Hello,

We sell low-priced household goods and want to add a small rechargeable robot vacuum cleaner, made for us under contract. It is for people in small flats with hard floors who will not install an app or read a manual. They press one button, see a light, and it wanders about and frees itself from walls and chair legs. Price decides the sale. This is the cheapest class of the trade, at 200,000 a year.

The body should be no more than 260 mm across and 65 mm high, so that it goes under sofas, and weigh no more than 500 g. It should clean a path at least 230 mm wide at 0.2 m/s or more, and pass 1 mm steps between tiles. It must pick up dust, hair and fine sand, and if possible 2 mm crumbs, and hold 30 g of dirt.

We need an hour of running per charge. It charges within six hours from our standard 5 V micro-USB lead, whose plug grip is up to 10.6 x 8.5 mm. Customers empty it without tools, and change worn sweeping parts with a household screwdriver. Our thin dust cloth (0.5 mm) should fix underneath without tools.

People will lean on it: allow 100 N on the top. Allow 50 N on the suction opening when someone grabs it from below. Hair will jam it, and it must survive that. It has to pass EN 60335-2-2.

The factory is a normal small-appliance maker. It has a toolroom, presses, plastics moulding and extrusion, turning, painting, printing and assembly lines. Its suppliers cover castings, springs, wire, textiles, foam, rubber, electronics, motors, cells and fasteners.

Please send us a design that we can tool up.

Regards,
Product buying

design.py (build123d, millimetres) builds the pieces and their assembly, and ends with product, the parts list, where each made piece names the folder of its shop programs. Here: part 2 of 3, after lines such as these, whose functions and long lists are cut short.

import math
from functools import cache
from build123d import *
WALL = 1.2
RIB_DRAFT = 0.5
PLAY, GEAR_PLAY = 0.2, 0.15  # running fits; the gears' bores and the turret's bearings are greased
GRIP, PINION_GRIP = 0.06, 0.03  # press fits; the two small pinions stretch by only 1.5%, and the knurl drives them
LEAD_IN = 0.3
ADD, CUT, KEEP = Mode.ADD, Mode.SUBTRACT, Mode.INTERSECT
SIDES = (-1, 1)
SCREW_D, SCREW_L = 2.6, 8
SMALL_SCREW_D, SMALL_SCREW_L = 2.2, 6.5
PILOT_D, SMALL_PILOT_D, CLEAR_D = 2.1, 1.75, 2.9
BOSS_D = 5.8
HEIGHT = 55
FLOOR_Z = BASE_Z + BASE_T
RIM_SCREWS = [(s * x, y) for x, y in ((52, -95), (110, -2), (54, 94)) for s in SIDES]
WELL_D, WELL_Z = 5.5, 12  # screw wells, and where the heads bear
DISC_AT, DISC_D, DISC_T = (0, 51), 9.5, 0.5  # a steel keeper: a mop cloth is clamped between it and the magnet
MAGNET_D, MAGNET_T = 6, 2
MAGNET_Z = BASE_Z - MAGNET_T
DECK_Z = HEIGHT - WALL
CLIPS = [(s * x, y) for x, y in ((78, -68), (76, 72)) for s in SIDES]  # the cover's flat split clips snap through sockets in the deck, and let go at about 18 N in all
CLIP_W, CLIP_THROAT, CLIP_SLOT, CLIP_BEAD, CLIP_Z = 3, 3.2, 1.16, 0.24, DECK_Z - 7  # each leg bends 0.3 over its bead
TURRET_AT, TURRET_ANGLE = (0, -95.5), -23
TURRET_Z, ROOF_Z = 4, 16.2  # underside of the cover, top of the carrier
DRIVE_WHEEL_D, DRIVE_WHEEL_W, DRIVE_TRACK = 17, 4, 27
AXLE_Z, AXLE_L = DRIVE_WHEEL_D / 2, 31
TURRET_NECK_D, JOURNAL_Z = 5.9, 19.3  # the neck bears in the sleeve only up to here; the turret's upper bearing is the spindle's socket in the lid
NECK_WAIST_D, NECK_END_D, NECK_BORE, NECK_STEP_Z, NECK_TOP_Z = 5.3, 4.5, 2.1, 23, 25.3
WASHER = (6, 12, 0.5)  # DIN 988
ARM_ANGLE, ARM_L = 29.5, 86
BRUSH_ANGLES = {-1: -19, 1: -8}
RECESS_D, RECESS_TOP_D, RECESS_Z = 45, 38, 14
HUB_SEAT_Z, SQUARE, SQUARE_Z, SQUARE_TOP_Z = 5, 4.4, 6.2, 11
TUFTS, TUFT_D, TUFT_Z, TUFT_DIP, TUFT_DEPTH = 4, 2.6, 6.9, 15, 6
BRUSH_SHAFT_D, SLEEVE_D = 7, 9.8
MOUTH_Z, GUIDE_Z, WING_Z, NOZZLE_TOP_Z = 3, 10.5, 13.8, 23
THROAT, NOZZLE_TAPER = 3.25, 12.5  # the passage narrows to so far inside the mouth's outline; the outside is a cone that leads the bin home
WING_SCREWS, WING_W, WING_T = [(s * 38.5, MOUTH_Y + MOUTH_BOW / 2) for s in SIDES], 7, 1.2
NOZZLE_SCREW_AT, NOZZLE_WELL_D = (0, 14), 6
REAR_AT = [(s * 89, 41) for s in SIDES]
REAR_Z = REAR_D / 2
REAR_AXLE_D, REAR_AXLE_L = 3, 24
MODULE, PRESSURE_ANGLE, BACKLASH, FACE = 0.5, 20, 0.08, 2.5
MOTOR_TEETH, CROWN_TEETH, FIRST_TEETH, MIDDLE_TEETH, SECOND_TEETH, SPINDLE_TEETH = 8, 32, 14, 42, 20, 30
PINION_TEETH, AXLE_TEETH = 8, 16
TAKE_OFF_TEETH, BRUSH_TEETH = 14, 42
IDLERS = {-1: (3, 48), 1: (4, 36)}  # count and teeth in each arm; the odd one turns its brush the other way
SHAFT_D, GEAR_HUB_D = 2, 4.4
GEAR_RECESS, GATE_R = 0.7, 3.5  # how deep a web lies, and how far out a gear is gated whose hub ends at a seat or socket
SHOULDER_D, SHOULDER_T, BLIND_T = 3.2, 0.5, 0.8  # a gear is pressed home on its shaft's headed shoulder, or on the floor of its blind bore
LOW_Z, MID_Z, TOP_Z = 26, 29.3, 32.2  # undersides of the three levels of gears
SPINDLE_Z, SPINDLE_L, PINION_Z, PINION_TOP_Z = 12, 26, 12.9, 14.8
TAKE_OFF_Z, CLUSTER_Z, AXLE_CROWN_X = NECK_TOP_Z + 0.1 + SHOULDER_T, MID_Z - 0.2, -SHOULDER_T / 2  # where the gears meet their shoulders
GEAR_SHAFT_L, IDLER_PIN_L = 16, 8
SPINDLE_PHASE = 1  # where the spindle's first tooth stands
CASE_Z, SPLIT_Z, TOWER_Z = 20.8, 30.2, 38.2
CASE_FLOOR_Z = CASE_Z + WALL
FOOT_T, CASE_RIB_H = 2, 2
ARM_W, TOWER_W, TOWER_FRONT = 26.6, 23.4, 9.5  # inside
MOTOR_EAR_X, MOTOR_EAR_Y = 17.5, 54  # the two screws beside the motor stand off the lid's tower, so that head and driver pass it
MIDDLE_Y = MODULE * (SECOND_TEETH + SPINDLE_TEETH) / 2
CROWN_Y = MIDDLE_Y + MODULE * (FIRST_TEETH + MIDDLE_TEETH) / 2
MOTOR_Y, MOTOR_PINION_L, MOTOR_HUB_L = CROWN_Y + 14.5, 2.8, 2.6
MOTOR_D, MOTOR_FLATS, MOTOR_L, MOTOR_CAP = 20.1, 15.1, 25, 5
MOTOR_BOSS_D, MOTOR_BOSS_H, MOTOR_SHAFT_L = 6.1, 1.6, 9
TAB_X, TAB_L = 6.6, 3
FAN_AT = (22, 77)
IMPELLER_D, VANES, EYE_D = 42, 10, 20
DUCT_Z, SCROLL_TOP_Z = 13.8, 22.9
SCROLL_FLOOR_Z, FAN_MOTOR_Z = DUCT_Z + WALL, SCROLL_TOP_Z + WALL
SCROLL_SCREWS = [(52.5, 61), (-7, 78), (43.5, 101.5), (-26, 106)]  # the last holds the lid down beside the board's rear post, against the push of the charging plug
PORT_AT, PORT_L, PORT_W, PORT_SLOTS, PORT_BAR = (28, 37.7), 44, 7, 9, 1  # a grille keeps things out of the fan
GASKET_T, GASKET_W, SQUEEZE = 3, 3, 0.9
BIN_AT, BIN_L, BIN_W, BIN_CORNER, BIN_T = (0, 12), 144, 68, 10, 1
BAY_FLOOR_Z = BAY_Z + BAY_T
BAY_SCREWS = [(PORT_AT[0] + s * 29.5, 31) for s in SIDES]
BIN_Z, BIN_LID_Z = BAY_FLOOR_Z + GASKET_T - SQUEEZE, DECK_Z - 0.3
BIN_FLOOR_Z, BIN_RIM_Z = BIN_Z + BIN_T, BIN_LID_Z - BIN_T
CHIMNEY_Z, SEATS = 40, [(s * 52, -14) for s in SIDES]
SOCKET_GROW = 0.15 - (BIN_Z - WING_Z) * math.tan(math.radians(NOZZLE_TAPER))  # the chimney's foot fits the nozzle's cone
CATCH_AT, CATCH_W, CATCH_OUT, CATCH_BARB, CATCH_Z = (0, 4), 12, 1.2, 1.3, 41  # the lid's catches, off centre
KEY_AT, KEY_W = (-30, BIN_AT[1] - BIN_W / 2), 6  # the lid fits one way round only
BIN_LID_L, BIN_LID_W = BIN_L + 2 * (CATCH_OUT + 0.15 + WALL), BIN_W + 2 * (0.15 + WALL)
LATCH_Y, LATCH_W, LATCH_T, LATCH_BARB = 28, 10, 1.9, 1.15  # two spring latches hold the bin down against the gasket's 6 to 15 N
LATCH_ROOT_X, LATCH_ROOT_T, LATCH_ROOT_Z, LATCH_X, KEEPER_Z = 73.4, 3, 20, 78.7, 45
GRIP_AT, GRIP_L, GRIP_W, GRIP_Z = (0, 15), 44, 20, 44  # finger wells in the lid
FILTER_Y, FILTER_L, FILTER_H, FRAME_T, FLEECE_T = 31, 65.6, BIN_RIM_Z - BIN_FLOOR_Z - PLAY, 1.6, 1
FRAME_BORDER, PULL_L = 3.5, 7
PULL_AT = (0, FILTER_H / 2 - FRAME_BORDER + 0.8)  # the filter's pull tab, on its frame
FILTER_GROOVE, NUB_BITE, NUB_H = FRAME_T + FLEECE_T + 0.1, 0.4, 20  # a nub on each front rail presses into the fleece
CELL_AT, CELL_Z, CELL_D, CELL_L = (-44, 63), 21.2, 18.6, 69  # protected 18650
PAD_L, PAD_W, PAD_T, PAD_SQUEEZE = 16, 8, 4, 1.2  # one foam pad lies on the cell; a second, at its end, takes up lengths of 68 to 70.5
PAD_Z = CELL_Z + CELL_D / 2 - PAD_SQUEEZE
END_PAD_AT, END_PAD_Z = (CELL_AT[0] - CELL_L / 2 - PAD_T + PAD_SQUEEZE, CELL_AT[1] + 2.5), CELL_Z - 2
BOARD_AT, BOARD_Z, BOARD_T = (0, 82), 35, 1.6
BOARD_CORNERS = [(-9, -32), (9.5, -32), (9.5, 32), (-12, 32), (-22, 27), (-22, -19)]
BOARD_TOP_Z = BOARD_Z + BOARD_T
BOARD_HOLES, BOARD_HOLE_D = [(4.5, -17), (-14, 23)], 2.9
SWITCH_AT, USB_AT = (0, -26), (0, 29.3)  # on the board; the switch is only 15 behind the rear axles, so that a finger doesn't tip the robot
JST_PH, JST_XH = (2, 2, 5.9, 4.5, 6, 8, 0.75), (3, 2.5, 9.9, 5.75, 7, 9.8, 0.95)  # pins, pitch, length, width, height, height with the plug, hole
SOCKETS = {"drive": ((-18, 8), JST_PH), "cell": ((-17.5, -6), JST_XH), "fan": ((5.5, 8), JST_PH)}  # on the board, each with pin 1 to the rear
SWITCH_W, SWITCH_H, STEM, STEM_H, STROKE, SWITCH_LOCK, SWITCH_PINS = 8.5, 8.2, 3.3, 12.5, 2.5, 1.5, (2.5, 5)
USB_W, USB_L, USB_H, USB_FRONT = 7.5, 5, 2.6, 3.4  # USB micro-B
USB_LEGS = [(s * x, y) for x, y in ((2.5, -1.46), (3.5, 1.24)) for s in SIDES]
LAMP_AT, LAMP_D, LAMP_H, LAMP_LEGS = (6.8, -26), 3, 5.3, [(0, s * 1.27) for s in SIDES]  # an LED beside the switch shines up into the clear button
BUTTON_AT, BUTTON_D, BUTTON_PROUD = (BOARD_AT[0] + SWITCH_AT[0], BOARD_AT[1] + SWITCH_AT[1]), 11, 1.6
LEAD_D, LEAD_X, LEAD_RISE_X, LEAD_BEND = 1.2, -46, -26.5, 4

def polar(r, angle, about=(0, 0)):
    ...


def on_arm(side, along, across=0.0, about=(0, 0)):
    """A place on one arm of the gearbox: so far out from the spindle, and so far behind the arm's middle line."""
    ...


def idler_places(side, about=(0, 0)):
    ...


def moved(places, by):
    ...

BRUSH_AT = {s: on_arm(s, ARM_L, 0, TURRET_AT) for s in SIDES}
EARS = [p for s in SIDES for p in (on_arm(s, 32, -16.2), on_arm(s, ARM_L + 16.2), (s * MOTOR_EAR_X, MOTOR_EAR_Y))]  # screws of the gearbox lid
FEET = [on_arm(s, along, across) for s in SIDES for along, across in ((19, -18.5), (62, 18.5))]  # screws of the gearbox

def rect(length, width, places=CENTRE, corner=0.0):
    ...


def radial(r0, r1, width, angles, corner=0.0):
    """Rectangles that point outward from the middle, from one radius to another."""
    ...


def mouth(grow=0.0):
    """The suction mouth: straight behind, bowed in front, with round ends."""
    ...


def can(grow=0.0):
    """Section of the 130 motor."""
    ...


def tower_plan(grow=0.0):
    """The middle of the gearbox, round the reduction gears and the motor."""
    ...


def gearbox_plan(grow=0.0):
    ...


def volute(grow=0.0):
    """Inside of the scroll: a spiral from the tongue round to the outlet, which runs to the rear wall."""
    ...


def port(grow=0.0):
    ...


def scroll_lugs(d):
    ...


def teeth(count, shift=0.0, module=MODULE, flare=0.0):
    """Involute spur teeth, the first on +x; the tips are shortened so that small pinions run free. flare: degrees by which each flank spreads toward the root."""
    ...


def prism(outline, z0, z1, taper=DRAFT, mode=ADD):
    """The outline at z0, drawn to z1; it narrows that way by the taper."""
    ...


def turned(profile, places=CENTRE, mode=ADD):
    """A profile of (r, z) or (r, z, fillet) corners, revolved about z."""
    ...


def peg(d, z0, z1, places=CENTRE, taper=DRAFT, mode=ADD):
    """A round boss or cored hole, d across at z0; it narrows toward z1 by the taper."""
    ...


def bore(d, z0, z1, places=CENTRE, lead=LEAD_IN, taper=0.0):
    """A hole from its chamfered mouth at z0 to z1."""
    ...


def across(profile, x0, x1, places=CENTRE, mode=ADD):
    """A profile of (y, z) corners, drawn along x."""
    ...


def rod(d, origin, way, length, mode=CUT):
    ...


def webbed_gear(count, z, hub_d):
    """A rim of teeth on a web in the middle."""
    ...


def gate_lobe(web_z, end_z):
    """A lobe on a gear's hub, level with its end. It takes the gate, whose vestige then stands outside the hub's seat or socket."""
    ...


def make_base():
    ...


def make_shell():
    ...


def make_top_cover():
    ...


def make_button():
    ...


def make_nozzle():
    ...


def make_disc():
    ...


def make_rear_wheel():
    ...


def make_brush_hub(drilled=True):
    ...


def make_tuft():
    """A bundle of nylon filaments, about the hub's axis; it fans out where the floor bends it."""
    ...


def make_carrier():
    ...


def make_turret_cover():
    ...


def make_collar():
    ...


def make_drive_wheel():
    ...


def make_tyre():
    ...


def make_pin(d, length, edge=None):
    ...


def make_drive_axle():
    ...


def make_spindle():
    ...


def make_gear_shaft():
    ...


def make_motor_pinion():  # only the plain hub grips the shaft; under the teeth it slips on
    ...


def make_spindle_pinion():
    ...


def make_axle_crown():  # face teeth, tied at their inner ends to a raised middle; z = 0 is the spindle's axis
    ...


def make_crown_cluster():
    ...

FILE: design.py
def make_middle_cluster():
    with BuildPart() as cluster:
        prism(teeth(MIDDLE_TEETH), TOP_Z, TOP_Z + FACE, 0)
        prism(teeth(SECOND_TEETH), CLUSTER_Z, TOP_Z, 0)
        rim_r = MODULE * (MIDDLE_TEETH / 2 - 1.25) - WALL
        turned([(GEAR_HUB_D / 2, TOP_Z + FACE), (rim_r, TOP_Z + FACE), (rim_r - LEAD_IN, TOP_Z + WALL), (GEAR_HUB_D / 2, TOP_Z + WALL)], mode=CUT)
        peg(GEAR_HUB_D, TOP_Z + FACE, TOP_Z + FACE + 0.3, taper=0)
        gate_lobe(TOP_Z + WALL, TOP_Z + FACE + 0.3)
        bore(SHAFT_D - GRIP, CLUSTER_Z, TOP_Z + FACE + 0.3, lead=0.15)
    return cluster.part


def make_spindle_cluster():
    with BuildPart() as cluster:
        prism(teeth(TAKE_OFF_TEETH), TAKE_OFF_Z, MID_Z, 0)
        root_r = MODULE * (TAKE_OFF_TEETH / 2 - 1.25)
        turned([(root_r + 0.1, TAKE_OFF_Z), (root_r + 1.3, TAKE_OFF_Z), (root_r + 1.3, TAKE_OFF_Z + 0.5)], mode=CUT)  # leads the teeth in between the idlers
        prism(teeth(SPINDLE_TEETH), MID_Z, MID_Z + FACE, 0)
        rim_r = MODULE * (SPINDLE_TEETH / 2 - 1.25) - WALL
        turned([(GEAR_HUB_D / 2, MID_Z + FACE), (rim_r, MID_Z + FACE), (rim_r - LEAD_IN, MID_Z + WALL), (GEAR_HUB_D / 2, MID_Z + WALL)], mode=CUT)
        bore(SHAFT_D - GRIP, TAKE_OFF_Z, MID_Z + FACE, lead=0.15)
    return cluster.part


def make_idler(count):
    with BuildPart() as idler:
        webbed_gear(count, LOW_Z, GEAR_HUB_D)
        peg(GEAR_HUB_D, LOW_Z + FACE, SPLIT_Z - PLAY)
        gate_lobe(LOW_Z + GEAR_RECESS, LOW_Z)
        bore(SHAFT_D + GEAR_PLAY, LOW_Z, SPLIT_Z)
    return idler.part


def make_large_idler():
    return make_idler(IDLERS[-1][1])


def make_small_idler():
    return make_idler(IDLERS[1][1])


def make_brush_gear():
    top, pilot_end = SPLIT_Z + 2.4, HUB_SEAT_Z + SMALL_SCREW_L + 1
    with BuildPart() as gear:
        webbed_gear(BRUSH_TEETH, LOW_Z, BRUSH_SHAFT_D + 1.6)
        peg(BRUSH_SHAFT_D + 1.6, LOW_Z + FACE, SPLIT_Z - PLAY)
        peg(BRUSH_SHAFT_D, SPLIT_Z - PLAY, top)
        chamfer(gear.edges().sort_by(Axis.Z)[-1], LEAD_IN)
        peg(BRUSH_SHAFT_D, LOW_Z, SQUARE_TOP_Z, taper=RIB_DRAFT)
        prism(rect(SQUARE, SQUARE, corner=0.5), SQUARE_TOP_Z, SQUARE_Z, RIB_DRAFT)
        peg(BRUSH_SHAFT_D - 2.4, top, pilot_end, mode=CUT)
        bore(SMALL_PILOT_D, SQUARE_Z, pilot_end, taper=RIB_DRAFT)
    return gear.part


# Gearbox
def motor_cradle(root_z):
    """Ribs round the drive motor, from a floor or roof to the split, a seat for its front bearing and a window for its tabs."""
    places = [(0, MOTOR_Y + y) for y in (-WALL / 2 - 0.05, 4, MOTOR_L - MOTOR_CAP - 3)]
    prism(rect(TOWER_W + WALL, WALL, places), root_z, SPLIT_Z, RIB_DRAFT)
    add(Solid.extrude((Plane.XZ.offset(-MOTOR_Y) * Pos(0, SPLIT_Z) * can(0.03)).face(), (0, MOTOR_L, 0)), mode=CUT)
    rod(MOTOR_BOSS_D + 0.1, (0, MOTOR_Y, SPLIT_Z), (0, -1, 0), 2)
    prism(rect(2 * TAB_X + 3, 4, [(0, MOTOR_Y + MOTOR_L + 1)]), SPLIT_Z, SPLIT_Z + math.copysign(MOTOR_BOSS_D / 2 + 0.2, root_z - SPLIT_Z), 3, CUT)


def make_gear_case():
    brushes, pins = [on_arm(s, ARM_L) for s in SIDES], [p for s in SIDES for p in idler_places(s)]
    seat_z = LOW_Z - 0.05
    with BuildPart() as case:
        prism(gearbox_plan(WALL + 0.15), CASE_Z, SPLIT_Z)
        peg(BOSS_D, CASE_Z, SPLIT_Z, EARS)
        prism(rect(2 * MOTOR_EAR_X, WALL, [(0, MOTOR_EAR_Y)]), CASE_Z, SPLIT_Z, RIB_DRAFT)  # ties the two ears beside the motor to the wall
        peg(BOSS_D - 1.6, SPLIT_Z, SPLIT_Z + 0.6, EARS, 10)
        bore(PILOT_D, SPLIT_Z + 0.6, CASE_FLOOR_Z, EARS, 0.2, taper=RIB_DRAFT)
        with BuildSketch() as feet:
            for side in SIDES:
                with Locations(*(p for p in FEET if p[0] * side > 0)):
                    SlotOverall(16, 7, rotation=side * ARM_ANGLE + 90)
            with Locations(*FEET):
                Circle(CLEAR_D / 2 + 0.15, mode=CUT)
        extrude(Pos(0, 0, CASE_Z) * feet.sketch, FOOT_T)
        for rib in (rect(2 * ARM_W, WALL), rect(WALL, CROWN_Y + TOWER_FRONT, [(0, (CROWN_Y - TOWER_FRONT) / 2 - 1)])):
            prism(rib, CASE_Z, CASE_Z - CASE_RIB_H)
        prism(gearbox_plan(), SPLIT_Z, CASE_FLOOR_Z, mode=CUT)
        motor_cradle(CASE_FLOOR_Z)
        # Sleeves of the turret and the brush shafts
        sleeve_z = ROOF_Z + WASHER[2]
        for end in (sleeve_z, NECK_STEP_Z - 0.15):
            peg(TURRET_NECK_D + 3.2, CASE_FLOOR_Z - WALL / 2, end)
        peg(TURRET_NECK_D + PLAY, sleeve_z, NECK_STEP_Z, taper=RIB_DRAFT, mode=CUT)
        bore(TURRET_NECK_D + 0.05, sleeve_z, sleeve_z + 0.5, lead=0.4)
        for end in (RECESS_Z, seat_z):
            peg(SLEEVE_D, CASE_FLOOR_Z - WALL / 2, end, brushes, RIB_DRAFT)
        peg(BRUSH_SHAFT_D + PLAY, seat_z, RECESS_Z, brushes, RIB_DRAFT, CUT)
        bore(BRUSH_SHAFT_D + 0.1, seat_z, seat_z - 0.5, brushes)
        # Seats of the idler pins, and bearings of the two gear shafts; the middle one stays under the idlers' teeth
        peg(GEAR_HUB_D + 0.6, CASE_FLOOR_Z, seat_z, pins)
        bore(SHAFT_D - GRIP, seat_z, CASE_FLOOR_Z, pins)
        for y, top in ((MIDDLE_Y, seat_z - 1), (CROWN_Y, seat_z)):
            peg(GEAR_HUB_D + 0.6, CASE_FLOOR_Z, top, [(0, y)])
            bore(SHAFT_D + GEAR_PLAY, top, CASE_FLOOR_Z, [(0, y)])
    return case.part


def make_gear_lid():
    brushes, shafts = [on_arm(s, ARM_L) for s in SIDES], [(0, 0), (0, MIDDLE_Y), (0, CROWN_Y)]
    top, socket_z = SPLIT_Z + WALL, TOP_Z + FACE + 0.5
    with BuildPart() as lid:
        prism(gearbox_plan(WALL + 0.1), SPLIT_Z, top, 0)
        prism(tower_plan(WALL + 0.1), top, TOWER_Z + WALL)
        peg(BOSS_D, SPLIT_Z, top + 0.8, EARS, 0)
        prism(rect(2 * MOTOR_EAR_X, BOSS_D, [(0, MOTOR_EAR_Y)]), SPLIT_Z, top + 0.8, 0)  # ties the two ears beside the motor to the tower
        peg(BOSS_D - 1.45, SPLIT_Z, SPLIT_Z + 0.8, EARS, 10, CUT)
        peg(CLEAR_D, SPLIT_Z, top + 0.8, EARS, 0, CUT)
        prism(tower_plan(), SPLIT_Z, TOWER_Z, RIB_DRAFT, CUT)
        motor_cradle(TOWER_Z)
        peg(GEAR_HUB_D + 0.6, TOWER_Z, socket_z, shafts)
        bore(SHAFT_D + GEAR_PLAY, socket_z, TOWER_Z, shafts, 0.4)
        peg(SLEEVE_D, top, top + WALL, brushes)
        bore(BRUSH_SHAFT_D + PLAY, SPLIT_Z, top + WALL, brushes)
    return lid.part


# Blower
def make_scroll():
    with BuildPart() as scroll:
        prism(volute(WALL + 0.1), SCROLL_FLOOR_Z, SCROLL_TOP_Z)
        prism(volute(), SCROLL_TOP_Z, SCROLL_FLOOR_Z, mode=CUT)
        with BuildSketch(Plane.XY.offset(DUCT_Z)):
            add(volute(WALL + 0.1))
            add(scroll_lugs(BOSS_D + 3.2))
            front = PORT_AT[1] - PORT_W / 2 - GASKET_W - 0.5
            add(rect(PORT_L + 2 * GASKET_W + 2, FAN_AT[1] - front, [(PORT_AT[0], (FAN_AT[1] + front) / 2)], 4))
            with Locations((PORT_AT[0], BAY_SCREWS[0][1])):
                SlotCenterToCenter(BAY_SCREWS[1][0] - BAY_SCREWS[0][0], WING_W)
            with Locations(*BAY_SCREWS):
                Circle(SMALL_SCREW_D / 2 + 0.2, mode=CUT)
            with Locations(*SCROLL_SCREWS):
                Circle(BOSS_D / 2, mode=CUT)
        extrude(amount=WALL)
        # The gasket's land stands in the bay's floor, round the grille
        prism(port(GASKET_W + 0.3), SCROLL_FLOOR_Z, BAY_FLOOR_Z)
        pitch = (PORT_L + PORT_BAR) / PORT_SLOTS
        prism(rect(pitch - PORT_BAR, PORT_W, moved([((k - (PORT_SLOTS - 1) / 2) * pitch, 0) for k in range(PORT_SLOTS)], PORT_AT), 0.6), BAY_FLOOR_Z, DUCT_Z, RIB_DRAFT, CUT)
        bore(EYE_D, DUCT_Z, SCROLL_FLOOR_Z, [FAN_AT], 0.6)
    return scroll.part


def make_scroll_lid():
    posts = moved(BOARD_HOLES, BOARD_AT)
    with BuildPart() as lid:
        with BuildSketch(Plane.XY.offset(SCROLL_TOP_Z)):
            add(volute(WALL + 0.1))
            add(scroll_lugs(BOSS_D + 1.2))
            with Locations(*posts):
                Circle(BOSS_D / 2 + 0.6)
            with Locations(*SCROLL_SCREWS):
                Circle(CLEAR_D / 2, mode=CUT)
        extrude(amount=WALL)
        prism(Pos(*FAN_AT) * can(WALL + 0.2), FAN_MOTOR_Z, FAN_MOTOR_Z + 10, RIB_DRAFT)
        prism(Pos(*FAN_AT) * can(0.1), FAN_MOTOR_Z + 10, FAN_MOTOR_Z, RIB_DRAFT, CUT)
        bore(MOTOR_BOSS_D + 0.1, FAN_MOTOR_Z, SCROLL_TOP_Z, [FAN_AT])
        peg(BOSS_D, FAN_MOTOR_Z, BOARD_Z, posts)
        bore(PILOT_D, BOARD_Z, FAN_MOTOR_Z, posts, taper=RIB_DRAFT)
    return lid.part


def make_impeller():
    top, tips, shaft_end = SCROLL_TOP_Z - 0.6, SCROLL_FLOOR_Z + 0.6, FAN_MOTOR_Z - MOTOR_SHAFT_L
    with BuildPart() as impeller:
        peg(IMPELLER_D, top, top - WALL, taper=0)
        prism(radial(EYE_D / 2 - 1.5, IMPELLER_D / 2 - 0.1, 1.1, range(0, 360, 360 // VANES)), top - WALL, tips, RIB_DRAFT)
        peg(GEAR_HUB_D + 0.8, top - WALL, shaft_end - BLIND_T, taper=4)
        peg(MOTOR_BOSS_D + 1, top, top - 0.4, taper=30, mode=CUT)  # clears the motor's bearing
        bore(SHAFT_D - GRIP, top - 0.4, shaft_end)
    return impeller.part


def make_gasket():
    with BuildPart() as gasket:
        prism(rect(PORT_L + 2 * GASKET_W, PORT_W + 2 * GASKET_W, corner=2 + GASKET_W), 0, GASKET_T, 0)
        prism(rect(PORT_L, PORT_W, corner=2), 0, GASKET_T, 0, CUT)
    return gasket.part


# Bin and filter
def latch_profile():
    """One latch, with the pad on the bin's wall behind it: out along the root, up to the barb and the finger tab, and down again. The barb's face is square to the line from the root."""
    wall, knee = BIN_L / 2, KEEPER_Z - 4
    return [(wall - 2, BIN_Z), (LATCH_ROOT_X + LATCH_ROOT_T - 0.2, BIN_Z), (LATCH_X, knee), (LATCH_X + LATCH_BARB, KEEPER_Z - 0.8), (LATCH_X + LATCH_BARB, KEEPER_Z - 0.2), (LATCH_X, KEEPER_Z),
            (LATCH_X - 0.15, BIN_RIM_Z), (LATCH_X - LATCH_T + 0.1, BIN_RIM_Z), (LATCH_X - LATCH_T, knee), (LATCH_ROOT_X, LATCH_ROOT_Z), (wall + 0.35, LATCH_ROOT_Z), (wall + 0.05, BIN_RIM_Z), (wall - 2, BIN_RIM_Z)]


def at_latches(profile):
    """A profile of (x, z) corners at both ends of the bin, as wide as a latch."""
    with BuildPart() as pair:
        across(profile, -LATCH_W, LATCH_W, [Pos(0, LATCH_Y) * Rot(0, 0, a) for a in (90, 270)])
        prism(rect(2 * BIN_L, LATCH_W, [(0, LATCH_Y)]), BIN_RIM_Z, BIN_Z, RIB_DRAFT, KEEP)
    return pair.part


def chimney(grow=0.0):
    """The way up through the bin: a socket for the nozzle's cone, and from there a bore no wider than the nozzle's."""
    with BuildPart() as way:
        prism(mouth(SOCKET_GROW + grow), BIN_Z, NOZZLE_TOP_Z + 0.4 + grow, NOZZLE_TAPER)
        prism(mouth(grow - THROAT), NOZZLE_TOP_Z, CHIMNEY_Z, RIB_DRAFT)
    return way.part


def make_bin():
    wing_x, rail_t = FILTER_L / 2 + 0.1 + 0.75, 1.5
    rails = [FILTER_Y + s * (FILTER_GROOVE + rail_t) / 2 for s in SIDES]
    front, back, nub_r = rails[0] - rail_t / 2, BIN_AT[1] + BIN_W / 2, rail_t / 2 + 0.1 + NUB_BITE
    with BuildPart() as box:
        prism(rect(BIN_L, BIN_W, [BIN_AT], BIN_CORNER), BIN_RIM_Z, BIN_Z)
        fillet(box.faces().sort_by(Axis.Z)[0].edges(), 0.8)
        # Lugs and key for the lid, and the two latches
        prism(rect(BIN_L + 2 * CATCH_OUT, CATCH_W, [CATCH_AT]), BIN_RIM_Z, CATCH_Z, RIB_DRAFT)
        prism(rect(KEY_W, 2 * CATCH_OUT, [KEY_AT]), BIN_RIM_Z, BIN_RIM_Z - 3)
        add(at_latches(latch_profile()))
        with BuildPart(mode=CUT):
            prism(rect(BIN_L - 2 * BIN_T, BIN_W - 2 * BIN_T, [BIN_AT], BIN_CORNER - BIN_T), BIN_RIM_Z, BIN_FLOOR_Z)
            # The chimney keeps the dirt in; the wings, rails and nubs hold the filter before the port
            add(chimney(BIN_T + 0.1), mode=CUT)
            prism(rect(rail_t, back - front, [(PORT_AT[0] + s * wing_x, (front + back) / 2) for s in SIDES]), BIN_FLOOR_Z, BIN_RIM_Z, RIB_DRAFT, CUT)
            prism(rect(4, rail_t, [(PORT_AT[0] + s * (wing_x - 2), y) for s in SIDES for y in rails]), BIN_FLOOR_Z, BIN_RIM_Z, RIB_DRAFT, CUT)
            prism(rect(2 * wing_x, rail_t, [(PORT_AT[0], y) for y in rails]), BIN_FLOOR_Z, BIN_FLOOR_Z + 2.5, RIB_DRAFT, CUT)
            turned([(0, BIN_FLOOR_Z), (nub_r, BIN_FLOOR_Z), (nub_r - 0.18, BIN_FLOOR_Z + NUB_H), (0.4, BIN_FLOOR_Z + NUB_H + 3), (0, BIN_FLOOR_Z + NUB_H + 3)],
                   [(PORT_AT[0] + s * (wing_x - 2.4), rails[0]) for s in SIDES], CUT)
        add(chimney(), mode=CUT)
        prism(mouth(SOCKET_GROW + 0.5), BIN_Z, BIN_Z + 0.7, 45, CUT)
        prism(port(), BIN_Z, BIN_FLOOR_Z, 0, CUT)
    return box.part


def catch_windows():
    arm_x = BIN_LID_L / 2 - WALL
    with BuildPart() as windows:
        prism(rect(2.1, CATCH_W, moved([(s * (arm_x - 1.05), 0) for s in SIDES], CATCH_AT)), BIN_LID_Z, CATCH_Z - PLAY, RIB_DRAFT)
    return windows.part


def make_bin_lid():
    arm_x, skirt_z, tip_z = BIN_LID_L / 2 - WALL, BIN_RIM_Z - 2.5, CATCH_Z - 3.2
    with BuildPart() as lid:
        prism(rect(BIN_LID_L, BIN_LID_W, [BIN_AT], BIN_CORNER + 1.4), BIN_LID_Z, skirt_z, RIB_DRAFT)
        prism(rect(2 * arm_x, BIN_LID_W - 2 * WALL, [BIN_AT], BIN_CORNER + 0.1), skirt_z, BIN_RIM_Z, RIB_DRAFT, CUT)
        prism(rect(KEY_W + 1.4, 4 * WALL, [KEY_AT]), skirt_z, BIN_RIM_Z, 5, CUT)
        # Two ribs close the gap over the filter
        prism(rect(FILTER_L - 7, WALL, [(PORT_AT[0], FILTER_Y + s * ((FRAME_T + FLEECE_T + WALL) / 2 + LEAD_IN)) for s in SIDES]), BIN_RIM_Z, BIN_RIM_Z - 1.8, 3)
        # Catches; each barb reaches 0.9 under its lug
        prism(rect(WALL + CATCH_BARB, CATCH_W - 1, moved([(s * (arm_x + (WALL - CATCH_BARB) / 2), 0) for s in SIDES], CATCH_AT)), BIN_LID_Z, tip_z, RIB_DRAFT)
        across([(arm_x - CATCH_BARB, CATCH_Z - 0.65), (arm_x - CATCH_BARB, tip_z), (arm_x + 0.2, tip_z)], -CATCH_W, CATCH_W, [Pos(*CATCH_AT) * Rot(0, 0, a) for a in (90, 270)], CUT)
        add(catch_windows(), mode=CUT)
        # Two finger wells, with a bar between them
        prism(rect(GRIP_L + 2 * BIN_T, GRIP_W + 2 * BIN_T, [GRIP_AT], 6 + BIN_T), BIN_RIM_Z, GRIP_Z - BIN_T)
        prism(rect(GRIP_L, GRIP_W, [GRIP_AT], 6), BIN_LID_Z, GRIP_Z, mode=CUT)
        prism(rect(1.8, GRIP_W + BIN_T, [GRIP_AT]), GRIP_Z, BIN_LID_Z)
    return lid.part


def make_filter_frame():
    bar = 1.6
    pane_l, pane_h = (FILTER_L - 2 * FRAME_BORDER - 2 * bar) / 3, (FILTER_H - 2 * FRAME_BORDER - bar) / 2
    with BuildPart() as frame:
        with BuildSketch():
            RectangleRounded(FILTER_L, FILTER_H, 0.5)
            with GridLocations(pane_l + bar, pane_h + bar, 3, 2):
                RectangleRounded(pane_l, pane_h, 1, mode=CUT)
        extrude(amount=FRAME_T)
        prism(rect(14, 1.3, [PULL_AT]), 0, -PULL_L)  # pull tab, on the clean side
    return frame.part


def make_fleece():
    with BuildPart() as fleece:
        prism(rect(FILTER_L, FILTER_H, corner=0.5), 0, FLEECE_T, 0)
    return fleece.part


# Electrics
def make_cell_pad():
    with BuildPart() as pad:
        prism(rect(PAD_L, PAD_W, corner=1), 0, PAD_T, 0)
    return pad.part


def socket_pins(kind):
    """Pins of a JST socket, from pin 1 on."""
    count, pitch = kind[:2]
    return [(0, ((count - 1) / 2 - k) * pitch) for k in range(count)]


def switch_pins():
    return [(x * SWITCH_PINS[0], y * SWITCH_PINS[1] / 2) for y in SIDES for x in (-1, 0, 1)]

def make_board():
    with BuildPart() as board:
        with BuildSketch():
            Polygon(*BOARD_CORNERS, align=None)
        extrude(amount=BOARD_T)
        peg(BOARD_HOLE_D, 0, BOARD_T, BOARD_HOLES, 0, CUT)
        peg(0.9, 0, BOARD_T, [*moved(switch_pins(), SWITCH_AT), *moved(LAMP_LEGS, LAMP_AT)], 0, CUT)
        for at, kind in SOCKETS.values():
            peg(kind[-1], 0, BOARD_T, moved(socket_pins(kind), at), 0, CUT)
        peg(0.85, 0, BOARD_T, moved(USB_LEGS[:2], USB_AT), 0, CUT)
        prism(rect(0.6, 1.3, moved(USB_LEGS[2:], USB_AT), 0.29), 0, BOARD_T, 0, CUT)
    return board.part


# Bought parts
def make_screw(d, length):
    head_r, head_h = round(0.95 * d, 2), round(0.83 * d, 2)
    with BuildPart() as screw:
        turned([(0, -length), (d / 10, -length), (d / 2, 0.8 * d - length), (d / 2, 0), (head_r, 0), (head_r, head_h, 0.4 * d), (0, head_h)])
        for size in ((1.1 * d, 0.25 * d), (0.25 * d, 1.1 * d)):
            prism(rect(*size), head_h, head_h / 2, 8, CUT)
    return screw.part


def make_washer():
    with BuildPart() as washer:
        peg(WASHER[1], 0, WASHER[2], taper=0)
        peg(WASHER[0], 0, WASHER[2], taper=0, mode=CUT)
    return washer.part


def make_motor():  # rotor, magnets and brushes are left out
    with BuildPart() as motor:
        prism(can(), 0, MOTOR_CAP - MOTOR_L, 0)
        fillet(motor.faces().sort_by(Axis.Z)[-1].edges(), 0.9)
        prism(can(-0.5), MOTOR_CAP - MOTOR_L, -MOTOR_L, 0)
        peg(MOTOR_BOSS_D, MOTOR_BOSS_H, -MOTOR_L - TAB_L / 2, taper=0)
        peg(SHAFT_D + 0.04, MOTOR_BOSS_H, -MOTOR_BOSS_H - 1, taper=0, mode=CUT)
        prism(rect(0.4, 2, [(s * TAB_X, 0) for s in SIDES]), -MOTOR_L, -MOTOR_L - TAB_L, 0)
    return motor.part


def make_motor_shaft():
    with BuildPart() as shaft:
        peg(SHAFT_D, -MOTOR_BOSS_H - 0.9, MOTOR_SHAFT_L, taper=0)
        chamfer(shaft.edges().sort_by(Axis.Z)[-1], 0.2)
    return shaft.part


def make_cell():  # protection and thermistor lie under its sleeve
    with BuildPart() as cell:
        peg(CELL_D, 0, CELL_L, taper=0)
        chamfer(cell.edges().filter_by(GeomType.CIRCLE), 0.4)
    return cell.part


def make_switch():
    with BuildPart() as body:
        prism(rect(SWITCH_W, SWITCH_W), 0, SWITCH_H, 0)
        chamfer(body.faces().sort_by(Axis.Z)[-1].edges(), 0.3)
        prism(rect(STEM + 0.2, STEM + 0.2), SWITCH_H, SWITCH_H - 1, 0, CUT)
        prism(rect(STEM + 1.2, STEM + 1.2), SWITCH_H - 0.7, SWITCH_H - 1.8 - STROKE, 0, CUT)
        prism(rect(0.6, 0.3, switch_pins()), 0, -3.5, 0)
    return body.part


def make_switch_stem():
    with BuildPart() as stem:
        prism(rect(STEM + 1, STEM + 1), SWITCH_H - 1.75, SWITCH_H - 0.75, 0)
        prism(rect(STEM, STEM), SWITCH_H - 1.75, STEM_H, 0)
        chamfer(stem.faces().sort_by(Axis.Z)[-1].edges(), 0.3)
    return stem.part


def make_lamp():
    r = LAMP_D / 2
    with BuildPart() as lamp:
        turned([(0, 0), (r + 0.4, 0), (r + 0.4, 1), (r, 1), (r, LAMP_H, 1.3), (0, LAMP_H)])
        prism(rect(0.5, 0.5, LAMP_LEGS), 0, -3.5, 0)
    return lamp.part


def make_usb_socket():
    with BuildPart() as socket:
        with BuildSketch(Plane.XZ.offset(-USB_FRONT)):
            with Locations((0, USB_H / 2)):
                RectangleRounded(USB_W, USB_H, 0.5)
        extrude(amount=USB_L)
        with BuildSketch(Plane.XZ.offset(-USB_FRONT)):
            with Locations((0, USB_H / 2)):
                RectangleRounded(6.9, 1.85, 0.5)
            with Locations((0, USB_H / 2 + 0.3)):
                Rectangle(5, 0.6, mode=CUT)
        extrude(amount=3.5, mode=CUT)
        prism(rect(0.3, 0.6, USB_LEGS), 0.4, -1.2, 0)
    return socket.part


def make_socket(kind):
    _, _, length, width, height, _, _ = kind
    with BuildPart() as socket:
        prism(rect(width, length), 0, height, 0)
        prism(rect(width - 1, length - 1), height, 1.5, 0, CUT)
        prism(rect(1, 1.2, [(0.25 - width / 2, 0)]), height, 2, 0, CUT)
        prism(rect(0.5, 0.5, socket_pins(kind)), 5, -3.4, 0)
    return socket.part


def make_plug(kind):
    _, _, length, width, height, top, _ = kind
    with BuildPart() as plug:
        prism(rect(width - 1 + GRIP, length - 1 + GRIP), 1.5, height, 0)
        prism(rect(width, length), height, top, 0)
        prism(rect(0.5, 1, [(0.25 - width / 2, 0)]), height, 2.5, 0)
        prism(rect(0.5, 0.5, socket_pins(kind)), 1.5, 5.2, 0, CUT)
    return plug.part


def meshed(phase, count, other, toward):
    """The angle of a gear that lies toward that side of one whose first tooth stands at phase."""
    return toward + 180 + 180 / other - (phase - toward) * count / other


def nearest(phase, count, angle):
    """The same mesh, turned on by whole teeth to the angle."""
    return phase + round((angle - phase) * count / 360) * 360 / count


def arm_phases(side):
    """Angles of one arm's idlers and, last, of its brush."""
    row, phases = [TAKE_OFF_TEETH, *[IDLERS[side][1]] * IDLERS[side][0], BRUSH_TEETH], [SPINDLE_PHASE]
    for count, other in zip(row, row[1:]):
        phases.append(meshed(phases[-1], count, other, 90 - side * (90 - ARM_ANGLE)))
    return [*phases[1:-1], nearest(phases[-1], BRUSH_TEETH, BRUSH_ANGLES[side])]


def spot(at, z=0.0, angle=0.0):
    return Location((*at, z), (0, 0, angle))


MIDDLE_AT, CROWN_AT = moved([(0, MIDDLE_Y), (0, CROWN_Y)], TURRET_AT)
MIDDLE_PHASE = meshed(SPINDLE_PHASE, SPINDLE_TEETH, SECOND_TEETH, 90)
CROWN_PHASE = meshed(MIDDLE_PHASE, MIDDLE_TEETH, FIRST_TEETH, 90)
MOTOR_PHASE = 90 + 180 / MOTOR_TEETH - (CROWN_PHASE - 90) * CROWN_TEETH / MOTOR_TEETH
DRIVE_MOTOR_AT = (TURRET_AT[0], TURRET_AT[1] + MOTOR_Y)

if __name__ == "__main__":
    turret = spot(TURRET_AT, 0, TURRET_ANGLE)
    on_axle = turret * Location((0, 0, AXLE_Z), (0, 90, 0))
    drive_motor = Location((*DRIVE_MOTOR_AT, SPLIT_Z), (90, 0, 0))
    fan_motor = Location((*FAN_AT, FAN_MOTOR_Z), (180, 0, 0))
    on_board = spot(BOARD_AT, BOARD_TOP_Z)
    in_rails = Location((PORT_AT[0], FILTER_Y + FILTER_GROOVE / 2, BIN_FLOOR_Z + FILTER_H / 2), (90, 0, 0))
    brushes = [spot(BRUSH_AT[s], 0, arm_phases(s)[-1]) for s in SIDES]
    upward = Rot(180, 0, 0)
    screw, small_screw = make_screw(SCREW_D, SCREW_L), make_screw(SMALL_SCREW_D, SMALL_SCREW_L)
    motor, motor_shaft, tuft, hub, brush_gear = make_motor(), make_motor_shaft(), make_tuft(), make_brush_hub(), make_brush_gear()
    large_idler, small_idler, idler_pin, gear_shaft = make_large_idler(), make_small_idler(), make_pin(SHAFT_D, IDLER_PIN_L), make_gear_shaft()
    drive_wheel, tyre, rear_wheel, rear_axle = make_drive_wheel(), make_tyre(), make_rear_wheel(), make_pin(REAR_AXLE_D, REAR_AXLE_L)
    motor_socket, motor_plug = make_socket(JST_PH), make_plug(JST_PH)
    assembly = Compound(children=[
        Location() * make_base(),  # Base-1
        Location() * make_shell(),  # Shell-1
        Location() * make_top_cover(),  # Top cover-1
        Location() * make_nozzle(),  # Nozzle-1
        spot(DISC_AT, MAGNET_Z) * make_pin(MAGNET_D, MAGNET_T, 0.15),  # Magnet-1
        spot(DISC_AT, MAGNET_Z - DISC_T) * make_disc(),  # Silver disc-1
        *[spot(p, WELL_Z) * upward * screw for p in RIM_SCREWS],  # Rim screw
        spot(NOZZLE_SCREW_AT, GUIDE_Z - WALL) * upward * screw,  # Nozzle screw-1
        *[spot(p, BAY_FLOOR_Z) * small_screw for p in WING_SCREWS],  # Wing screw
        *[spot(p, BAY_FLOOR_Z) * small_screw for p in BAY_SCREWS],  # Bay screw
        *[Location((x, y, REAR_Z), (0, 90, 0)) * rear_wheel for x, y in REAR_AT],  # Rear wheel
        *[Location((x - REAR_AXLE_L / 2, y, REAR_Z), (0, 90, 0)) * rear_axle for x, y in REAR_AT],  # Rear axle
        turret * make_carrier(),  # Carrier-1
        turret * make_turret_cover(),  # Turret cover-1
        turret * make_collar(),  # Collar-1
        spot(TURRET_AT, ROOF_Z) * make_washer(),  # Thrust washer-1
        on_axle * Pos(0, 0, -AXLE_L / 2) * make_drive_axle(),  # Drive axle-1
        on_axle * make_axle_crown(),  # Axle crown-1
        *[on_axle * Pos(0, 0, s * DRIVE_TRACK / 2) * drive_wheel for s in SIDES],  # Drive wheel
        *[on_axle * Pos(0, 0, s * DRIVE_TRACK / 2) * tyre for s in SIDES],  # Tyre
        spot(TURRET_AT, SPINDLE_Z) * make_spindle(),  # Spindle-1
        turret * Rot(0, 0, 180 / PINION_TEETH) * make_spindle_pinion(),  # Spindle pinion-1
        spot(TURRET_AT, 0, SPINDLE_PHASE) * make_spindle_cluster(),  # Spindle cluster-1
        spot(MIDDLE_AT, 0, MIDDLE_PHASE) * make_middle_cluster(),  # Middle cluster-1
        spot(CROWN_AT, 0, CROWN_PHASE) * make_crown_cluster(),  # Crown cluster-1
        *[spot(p, CASE_FLOOR_Z) * gear_shaft for p in (MIDDLE_AT, CROWN_AT)],  # Gear shaft
        *[spot(p, 0, a) * large_idler for p, a in zip(idler_places(-1, TURRET_AT), arm_phases(-1))],  # Large idler
        *[spot(p, 0, a) * small_idler for p, a in zip(idler_places(1, TURRET_AT), arm_phases(1))],  # Small idler
        *[spot(p, CASE_FLOOR_Z) * idler_pin for s in SIDES for p in idler_places(s, TURRET_AT)],  # Idler pin
        *[b * brush_gear for b in brushes],  # Brush gear
        *[b * hub for b in brushes],  # Brush hub
        *[b * Rot(0, 0, k * 360 / TUFTS) * tuft for b in brushes for k in range(TUFTS)],  # Tuft
        *[b * Pos(0, 0, HUB_SEAT_Z) * upward * small_screw for b in brushes],  # Hub screw
        spot(TURRET_AT) * make_gear_case(),  # Gear case-1
        spot(TURRET_AT) * make_gear_lid(),  # Gear lid-1
        *[spot(p, SPLIT_Z + WALL + 0.8) * screw for p in moved(EARS, TURRET_AT)],  # Lid screw
        *[spot(p, CASE_Z + FOOT_T) * screw for p in moved(FEET, TURRET_AT)],  # Case screw
        *[m * motor for m in (drive_motor, fan_motor)],  # Motor
        *[m * motor_shaft for m in (drive_motor, fan_motor)],  # Motor shaft
        drive_motor * spot((0, 0), MOTOR_SHAFT_L + BLIND_T - MOTOR_HUB_L - MOTOR_PINION_L, MOTOR_PHASE) * make_motor_pinion(),  # Motor pinion-1
        Location() * make_scroll(),  # Scroll-1
        Location() * make_scroll_lid(),  # Scroll lid-1
        spot(FAN_AT) * make_impeller(),  # Impeller-1
        *[spot(p, FAN_MOTOR_Z) * screw for p in SCROLL_SCREWS],  # Scroll screw
        spot(PORT_AT, BAY_FLOOR_Z) * make_gasket(),  # Gasket-1
        Location() * make_bin(),  # Bin-1
        Location() * make_bin_lid(),  # Bin lid-1
        in_rails * make_filter_frame(),  # Filter frame-1
        in_rails * Pos(0, 0, FRAME_T) * make_fleece(),  # Filter fleece-1
        Location((CELL_AT[0] - CELL_L / 2, CELL_AT[1], CELL_Z), (0, 90, 0)) * make_cell(),  # Cell-1
        *[p * make_cell_pad() for p in (spot(CELL_AT, PAD_Z), Location((*END_PAD_AT, END_PAD_Z), (0, 90, 0)))],  # Cell pad
        spot(BOARD_AT, BOARD_Z) * make_board(),  # Board-1
        *[on_board * spot(p) * screw for p in BOARD_HOLES],  # Board screw
        on_board * spot(SWITCH_AT) * make_switch(),  # Switch-1
        on_board * spot(SWITCH_AT) * make_switch_stem(),  # Switch stem-1
        spot(BUTTON_AT) * make_button(),  # Button-1
        on_board * spot(USB_AT) * make_usb_socket(),  # USB socket-1
        on_board * spot(LAMP_AT) * make_lamp(),  # Lamp-1
        *[on_board * spot(SOCKETS[n][0]) * motor_socket for n in ("drive", "fan")],  # Motor socket
        *[on_board * spot(SOCKETS[n][0]) * motor_plug for n in ("drive", "fan")],  # Motor plug
        on_board * spot(SOCKETS["cell"][0]) * make_socket(JST_XH),  # Cell socket-1
        on_board * spot(SOCKETS["cell"][0]) * make_plug(JST_XH),  # Cell plug-1
    ])

    def made(folder, material, finish, **more):
        return {"folder": folder, "material": material, "finish": finish, **more}

    def unit(name, material, finish, grams, **more):
        return {"bought": name, "material": material, "finish": finish, "grams": grams, **more}

    def copies(name, count):
        return [f"{name}-{k + 1}" for k in range(count)]

    def hinge(name, at, z, axis=(0, 0, 1), on="frame"):
        return {"name": name, "type": "hinge", "on": on, "moves": name, "at": [*at, z], "axis": axis}

    def limb(name, of, root, axis, angle, *corners):
        return {"name": name, "of": of, "at": root, "axis": axis, "range": [0, angle], "box": [list(map(min, *corners)), list(map(max, *corners))]}

    def mesh(follower, driver, ratio, *between):
        return {"follows": follower, "drive": driver, "ratio": ratio, "between": between}

    def put(names, way=(0, 0, 1), travel=60):
        return {"put": [names] if isinstance(names, str) else names, "from": way, "travel": travel}

    def lead(colour, *corners):
        """One insulated wire along straight runs, with a round bend at each corner."""
        points = [Vector(p) for p in corners]
        ways = [(b - a).normalized() for a, b in zip(points, points[1:])]
        through = [(points[0], ways[0])]
        for corner, before, after in zip(points[1:], ways, ways[1:]):
            back = LEAD_BEND * math.tan(math.radians(before.get_angle(after)) / 2)
            through += [(corner - before * back, before), (corner + after * back, after)]
        through.append((points[-1], ways[-1]))
        return {"d": LEAD_D, "finish": f"{colour} plastic", "through": [["frame", [round(v, 2) for v in p], [round(v, 3) for v in w]] for p, w in through]}

    def plug_top(name, pin):
        """Where the lead leaves a plug's pin, counted from 0."""
        at, kind = SOCKETS[name]
        return *moved(moved(socket_pins(kind), at), BOARD_AT)[pin], BOARD_TOP_Z + kind[5]

    def drive_lead(pin, colour):
        (x, y, top), side, low = plug_top("drive", pin), SIDES[pin], FLOOR_Z + 0.8
        tab_y, lane, rise = DRIVE_MOTOR_AT[1] + MOTOR_L + TAB_L - 0.6, LEAD_X + side * LEAD_D / 2, 1.5 * pin
        return lead(colour, (side * TAB_X, tab_y, SPLIT_Z - 1), (side * TAB_X, tab_y, low + rise), (lane, tab_y, low + rise), (lane, y, low), (LEAD_RISE_X, y, low),
                    (LEAD_RISE_X, y, top + 5), (x, y, top + 5), (x, y, top))

    def fan_lead(pin, colour):
        (x, y, top), tab_x, z = plug_top("fan", pin), FAN_AT[0] - SIDES[pin] * TAB_X, FAN_MOTOR_Z + MOTOR_L + TAB_L - 1
        return lead(colour, (tab_x, FAN_AT[1] + 1, z), (tab_x, y, z), (x, y, z), (x, y, top))

    def cell_lead(pin, colour):
        (x, y, top), end, y0 = plug_top("cell", pin), CELL_AT[0] + CELL_L / 2, CELL_AT[1] + socket_pins(JST_XH)[pin][1]
        over, out = CELL_Z + CELL_D / 2 + 1.3, end + LEAD_BEND + 0.5
        low = over - 2 * LEAD_BEND - 0.5
        return lead(colour, (end, y0, low), (out, y0, low), (out, y0, over), (LEAD_RISE_X, y0, over), (LEAD_RISE_X, y0, top + 4.5), (x, y, top + 4.5), (x, y, top))

    ACETAL, BLACK, GEAR = "acetal (POM)", "#242528 plastic", "#efece2 plastic"
    SCREW, SMALL_SCREW = f"TAPPING {SCREW_D}x{SCREW_L}", f"TAPPING {SMALL_SCREW_D}x{SMALL_SCREW_L}"
    MOTOR, SWITCH = "small brushed DC motor 130 with knurled shaft, 3.7 V, 13000 rpm", "PCB latching push switch 8.5 x 8.5, self-locking"
    BELOW = (0, 0, -1)
    AXLE_WAY = [*polar(1, TURRET_ANGLE), 0]
    AXLE_BACK = [-v for v in AXLE_WAY]
    IDLER_NAMES = {-1: copies("Large idler", IDLERS[-1][0]), 1: copies("Small idler", IDLERS[1][0])}
    BRUSH_NAMES = {-1: "right brush", 1: "left brush"}  # as the robot travels
    BRUSH_GEARS = dict(zip(SIDES, copies("Brush gear", 2)))
    TUFT_NAMES = [copies("Tuft", 2 * TUFTS)[k * TUFTS : (k + 1) * TUFTS] for k in range(2)]
    AXLE_RATIO = AXLE_TEETH / PINION_TEETH
    SPINDLE_RATIO = CROWN_TEETH / MOTOR_TEETH * MIDDLE_TEETH / FIRST_TEETH * SPINDLE_TEETH / SECOND_TEETH
    MOTOR_RPM, MOTOR_TORQUE, MOTOR_STALL, EFFICIENCY = 9500, 0.001, 0.0037, 0.75  # under load; N m
    FAN_RPM, FAN_TORQUE = 10500, 0.0007  # 1.25 litres a second: 3 m/s in the mouth, rising to 4.5 in the chimney
    LATCHES, LATCH_OPEN = {-1: "right latch", 1: "left latch"}, 3.9  # degrees
    CLIP_LEGS, CLIP_SHUT = {f"clip {k + 1} {end} leg": (at, s) for k, at in enumerate(CLIPS) for s, end in zip(SIDES, ("front", "rear"))}, 2.5  # degrees
    WHEEL_TURN = 6.12

    def running(travel, swivels, seconds):
        spindle = AXLE_RATIO * WHEEL_TURN * travel + 360 * swivels - TURRET_ANGLE
        return {"move": {"roll": travel, "spindle": round(spindle), "fan": round(3 * spindle)}, "seconds": seconds, "steady": True}

    def arm_meshes(side):
        row = [("spindle", "Spindle cluster-1", TAKE_OFF_TEETH), *((n.lower(), n, IDLERS[side][1]) for n in IDLER_NAMES[side]), (BRUSH_NAMES[side], BRUSH_GEARS[side], BRUSH_TEETH)]
        return [mesh(b[0], a[0], -a[2] / b[2], b[1], a[1]) for a, b in zip(row, row[1:])]

    product = {
        "name": "Bump-and-go sweeping robot K235",
        "yearly": 200000,
        "pieces": {
            "Base": made("base", "ABS", BLACK),
            "Shell": made("shell", "ABS", "#ecebe6 plastic"),
            "Top cover": made("top_cover", "ABS", "#17181a plastic"),
            "Button": made("button", "PC", "clear"),
            "Nozzle": made("nozzle", "ABS", "#3a3b3c plastic"),
            "Silver disc": made("silver_disc", "steel DC01", "nickel"),
            "Rear wheel": made("rear_wheel", "PP", "#2c2d30 plastic"),
            "Carrier": made("carrier", ACETAL, BLACK),
            "Turret cover": made("turret_cover", ACETAL, BLACK),
            "Collar": made("collar", ACETAL, GEAR),
            "Drive axle": made("drive_axle", "cold-heading steel C45EC", "nickel"),  # headed, then quenched and tempered like a 10.9 screw
            "Spindle": made("spindle", "cold-heading steel C10C", "nickel"),
            "Gear shaft": made("gear_shaft", "cold-heading steel C10C", "nickel"),
            "Drive wheel": made("drive_wheel", ACETAL, BLACK),
            "Tyre": made("tyre", "TPE", "black rubber"),
            "Axle crown": made("axle_crown", ACETAL, GEAR),
            "Spindle pinion": made("spindle_pinion", ACETAL, GEAR),
            "Spindle cluster": made("spindle_cluster", ACETAL, GEAR),
            "Middle cluster": made("middle_cluster", ACETAL, GEAR),
            "Crown cluster": made("crown_cluster", ACETAL, GEAR),
            "Motor pinion": made("motor_pinion", ACETAL, GEAR),
            "Large idler": made("large_idler", ACETAL, GEAR),
            "Small idler": made("small_idler", ACETAL, GEAR),
            "Brush gear": made("brush_gear", ACETAL, GEAR),
            "Brush hub": made("brush_hub", "PP", "#2f3033 plastic"),
            "Gear case": made("gear_case", "PA6", BLACK),
            "Gear lid": made("gear_lid", "PA6", BLACK),
            "Scroll": made("scroll", "ABS", BLACK),
            "Scroll lid": made("scroll_lid", "ABS", BLACK),
            "Impeller": made("impeller", "PP", "#ecebe6 plastic"),
            "Gasket": made("gasket", "foam", "dark grey foam"),
            "Cell pad": made("cell_pad", "foam", "dark grey foam"),
            "Bin": made("bin", "PP", "#8d9094 plastic"),
            "Bin lid": made("bin_lid", "PP", "#3c3e3d plastic"),
            "Filter frame": made("filter_frame", "ABS", "#ecebe6 plastic"),
            "Filter fleece": made("filter_fleece", "felt", "white felt"),
            "Board": made("board", "FR4", "green"),
            "Tuft": unit("bristle tuft, nylon filament 0.2 mm, 48 long", "PA6", "#141415 plastic", 0.2, flexible=True),
            "Motor": unit(MOTOR, "steel", "zinc steel", 16.6),
            "Motor shaft": unit(MOTOR, "steel", "steel", 0.27),
            "Cell": unit("lithium-ion cell 18650, 3.7 V, 2000 mAh, with protection circuit, thermistor and leads", "steel", "#2f6fc0 plastic", 46),
            "Switch": unit(SWITCH, "pa66", "black plastic", 0.97),
            "Switch stem": unit(SWITCH, "pom", "white plastic", 0.13),
            "USB socket": unit("USB micro-B socket for boards, 5 V 1.8 A", "steel", "nickel", 0.25),
            "Lamp": unit("LED 3 mm, green, diffused, 2 V, with two legs", "PC", "#7fd67a plastic", 0.15),
            "Motor socket": unit("JST PH board socket B2B-PH-K, 2 pins, 2 A", "pa66", "white plastic", 0.15),
            "Motor plug": unit("JST PH plug PHR-2, 2 pins, 2 A", "pa66", "white plastic", 0.15),
            "Cell socket": unit("JST XH board socket B3B-XH-A, 3 pins, 3 A", "pa66", "white plastic", 0.35),
            "Cell plug": unit("JST XH plug XHP-3, 3 pins, 3 A", "pa66", "white plastic", 0.35),
            "Magnet": {"bought": f"MAGNET {MAGNET_D}x{MAGNET_T}"},
            "Thrust washer": unit("shim ring 6 x 12 x 0.5, steel, DIN 988", "steel", "steel", 0.33),
            "Rear axle": {"bought": f"ISO2338 {REAR_AXLE_D}x{REAR_AXLE_L}"},
            "Idler pin": {"bought": f"ISO2338 {SHAFT_D}x{IDLER_PIN_L}"},
            "Rim screw": {"bought": SCREW, "finish": "blackened steel"},
            "Nozzle screw": {"bought": SCREW, "finish": "blackened steel"},
            "Hub screw": {"bought": SMALL_SCREW, "finish": "blackened steel"},
            "Wing screw": {"bought": SMALL_SCREW},
            "Bay screw": {"bought": SMALL_SCREW},
            "Lid screw": {"bought": SCREW},
            "Case screw": {"bought": SCREW},
            "Scroll screw": {"bought": SCREW},
            "Board screw": {"bought": SCREW},
        },
        "bodies": {
            "frame": ["Base-1"],
            "turret": ["Carrier-1", "Turret cover-1", "Collar-1"],
            "drive wheels": ["Drive axle-1", "Axle crown-1", *copies("Drive wheel", 2), *copies("Tyre", 2)],
            "spindle": ["Spindle-1", "Spindle pinion-1", "Spindle cluster-1"],
            "middle gear": ["Middle cluster-1", "Gear shaft-1"],
            "crown gear": ["Crown cluster-1", "Gear shaft-2"],
            "drive rotor": ["Motor shaft-1", "Motor pinion-1"],
            **{n.lower(): [n] for s in SIDES for n in IDLER_NAMES[s]},
            **{BRUSH_NAMES[s]: [BRUSH_GEARS[s], f"Brush hub-{k + 1}", f"Hub screw-{k + 1}", *TUFT_NAMES[k]] for k, s in enumerate(SIDES)},
            "right wheel": ["Rear wheel-1"],
            "left wheel": ["Rear wheel-2"],
            "fan": ["Motor shaft-2", "Impeller-1"],
            "button": ["Switch stem-1", "Button-1"],
            "cover": ["Top cover-1"],
            "bin": ["Bin-1", "Bin lid-1", "Filter frame-1", "Filter fleece-1"],
        },
        "joins": [
            ["Magnet-1", "Base-1", "press"],
            ["Silver disc-1", "Magnet-1", "magnet"],
            *[[n, "Base-1", "snap"] for n in copies("Rear axle", 2)],
            ["Turret cover-1", "Carrier-1", "snap"],
            ["Collar-1", "Carrier-1", "press"],  # pressed on and locked behind a bead
            *[[n, "Drive axle-1", "press"] for n in ("Axle crown-1", *copies("Drive wheel", 2))],
            *[[t, w, "snap"] for t, w in zip(copies("Tyre", 2), copies("Drive wheel", 2))],  # stretched over the wheel's bead and ribs
            ["Spindle pinion-1", "Spindle-1", "press"],
            ["Spindle cluster-1", "Spindle-1", "press"],
            ["Middle cluster-1", "Gear shaft-1", "press"],
            ["Crown cluster-1", "Gear shaft-2", "press"],
            ["Motor pinion-1", "Motor shaft-1", "press"],
            ["Impeller-1", "Motor shaft-2", "press"],
            *[[n, "Gear case-1", "press"] for n in copies("Idler pin", 7)],  # the lid shuts them in
            *[[n, f"Brush hub-{k + 1}", "press"] for k in range(2) for n in TUFT_NAMES[k]],  # each is folded round a wire anchor that bites into its hole
            ["Gasket-1", "Scroll-1", "glue"],
            ["Cell pad-1", "Shell-1", "glue"],
            ["Cell pad-2", "Base-1", "glue"],
            ["Filter fleece-1", "Filter frame-1", "glue"],
            ["Bin lid-1", "Bin-1", "snap"],
            ["Button-1", "Switch stem-1", "rests"],
            *[[n, "Board-1", "solder"] for n in ("Switch-1", "Lamp-1", "USB socket-1", "Cell socket-1", *copies("Motor socket", 2))],
            *[[p, s, "press"] for p, s in zip(("Cell plug-1", *copies("Motor plug", 2)), ("Cell socket-1", *copies("Motor socket", 2)))],  # keyed plugs with a friction lock, pulled by hand
        ],
        "joints": [
            hinge("spindle", TURRET_AT, LOW_Z),
            hinge("turret", TURRET_AT, ROOF_Z, on="spindle"),  # it bears in the gear case's sleeve and on the spindle; its angle is counted from the spindle
            hinge("drive wheels", TURRET_AT, AXLE_Z, AXLE_WAY, "turret"),
            hinge("middle gear", MIDDLE_AT, TOP_Z),
            hinge("crown gear", CROWN_AT, TOP_Z),
            hinge("drive rotor", DRIVE_MOTOR_AT, SPLIT_Z, (0, -1, 0)),
            *[hinge(n.lower(), at, LOW_Z) for s in SIDES for n, at in zip(IDLER_NAMES[s], idler_places(s, TURRET_AT))],
            *[hinge(BRUSH_NAMES[s], BRUSH_AT[s], LOW_Z) for s in SIDES],
            *[hinge(n, at, REAR_Z, (1, 0, 0)) for n, at in zip(("right wheel", "left wheel"), REAR_AT)],
            hinge("fan", FAN_AT, FAN_MOTOR_Z),
            {"name": "button", "type": "slide", "on": "frame", "moves": "button", "at": [*BUTTON_AT, HEIGHT], "axis": BELOW, "range": [0, STROKE], "holds_by": ["Switch-1", "Switch stem-1"]},
            {"name": "cover", "type": "slide", "on": "frame", "moves": "cover", "at": [0, 0, HEIGHT], "axis": [0, 0, 1], "range": [0, 80], "comes_out": True, "holds_by": "hand",
             "after": dict.fromkeys(CLIP_LEGS, CLIP_SHUT)},  # at home its clips hold it; their beads press the legs together as it is pulled off by hand
            {"name": "bin", "type": "slide", "on": "frame", "moves": "bin", "at": [*BIN_AT, BIN_Z], "axis": [0, 0, 1], "range": [0, 45], "comes_out": True, "holds_by": "hand",
             "after": {"cover": 80, **dict.fromkeys(LATCHES.values(), LATCH_OPEN)}},  # at home its two latches hold it down; once they are pinched, it is lifted by hand
        ],
        "limbs": [
            *[limb(name, "Bin-1", (s * (LATCH_ROOT_X + LATCH_ROOT_T / 2), LATCH_Y, LATCH_ROOT_Z), (0, -s, 0), LATCH_OPEN,
                   (s * (LATCH_ROOT_X - 0.5), LATCH_Y - LATCH_W, LATCH_ROOT_Z + 0.5), (s * (LATCH_X + 2), LATCH_Y + LATCH_W, DECK_Z)) for s, name in LATCHES.items()],
            *[limb(name, "Top cover-1", (x, y + s * (CLIP_THROAT + CLIP_SLOT) / 4, DECK_Z), (-s, 0, 0), CLIP_SHUT,
                   (x - CLIP_W, y, DECK_Z - 0.2), (x + CLIP_W, y + s * CLIP_THROAT, CLIP_Z - 3)) for name, ((x, y), s) in CLIP_LEGS.items()],
        ],
        "couples": [
            {**mesh("turret", "drive wheels", -AXLE_RATIO, "Spindle pinion-1", "Axle crown-1"), "planet": True},
            mesh("middle gear", "spindle", -SPINDLE_TEETH / SECOND_TEETH, "Middle cluster-1", "Spindle cluster-1"),
            mesh("crown gear", "middle gear", -MIDDLE_TEETH / FIRST_TEETH, "Crown cluster-1", "Middle cluster-1"),
            mesh("drive rotor", "crown gear", -CROWN_TEETH / MOTOR_TEETH, "Motor pinion-1", "Crown cluster-1"),
            *arm_meshes(-1),
            *arm_meshes(1),
        ],
        "drives": [
            {"joint": "spindle", "by": ["Motor-1", "Motor shaft-1"], "rated": MOTOR_TORQUE * SPINDLE_RATIO * EFFICIENCY, "peak": MOTOR_STALL * SPINDLE_RATIO * EFFICIENCY, "speed": round(6 * MOTOR_RPM / SPINDLE_RATIO)},
            {"joint": "fan", "by": ["Motor-2", "Motor shaft-2"], "rated": FAN_TORQUE, "peak": MOTOR_STALL, "speed": 6 * FAN_RPM},
        ],
        "tools": [{"on": "Bin-1", "at": [*BIN_AT, BIN_FLOOR_Z], "payload_kg": 0.03}],
        "rolls": {"along": [0, -1, 0], "wheels": [["right wheel", "Rear wheel-1"], ["left wheel", "Rear wheel-2"], ["drive wheels", "Tyre-1", "Tyre-2"]]},
        # Cell rail: 3.7 V from the 18650 cell, 1.1 A running and 2.5 A at most, through the cell's protection, the 3 A cell plug (plus, minus, thermistor) and a 1.5 A resettable fuse.
        # Charging rail: 5 V, 0.5 A from the USB socket to the linear charger on the board.
        # Drive motor (0.6 A) and fan motor (0.5 A), each 1.9 A at most when it starts or stalls: two leads to a 2 A motor plug, a MOSFET and a shunt. The fan starts 0.2 s after the drive.
        # Cut-out: about 1 A in either motor, or 5 V on the USB socket, takes the gate voltage off both MOSFETs within a second; it stays off until the button is released and pressed again.
        # The latching button is the stop control: the gate voltage comes through it. No brakes, encoders or other sensors.
        # The lamp hangs on the gate voltage through a resistor, so it goes out when the cut-out acts.
        "cables": [*(wire(pin, colour) for wire in (drive_lead, fan_lead, cell_lead) for pin, colour in enumerate(("red", "black"))), cell_lead(2, "white")],
        "order": [
            *[{"group": f"drive wheel {k}", "steps": [put(f"Drive wheel-{k}"), put(f"Tyre-{k}", AXLE_WAY, 10)]} for k in (1, 2)],
            {"group": "wheel set", "steps": [put("Drive axle-1"), put("Axle crown-1", AXLE_BACK, 25), put("@drive wheel 1", AXLE_BACK, 10), put("@drive wheel 2", AXLE_WAY, 10)]},

            {"group": "spindle", "steps": [put("Spindle-1"), put("Spindle cluster-1", travel=15)]},
            {"group": "turret", "steps": [put("Carrier-1"), put("Thrust washer-1", travel=30)]},
            {"group": "middle gear", "steps": [put("Gear shaft-1"), put("Middle cluster-1", travel=15)]},
            {"group": "crown gear", "steps": [put("Gear shaft-2"), put("Crown cluster-1", travel=15)]},
            {"group": "drive motor", "steps": [put(["Motor-1", "Motor shaft-1"]), put("Motor pinion-1", (0, -1, 0), 10)]},
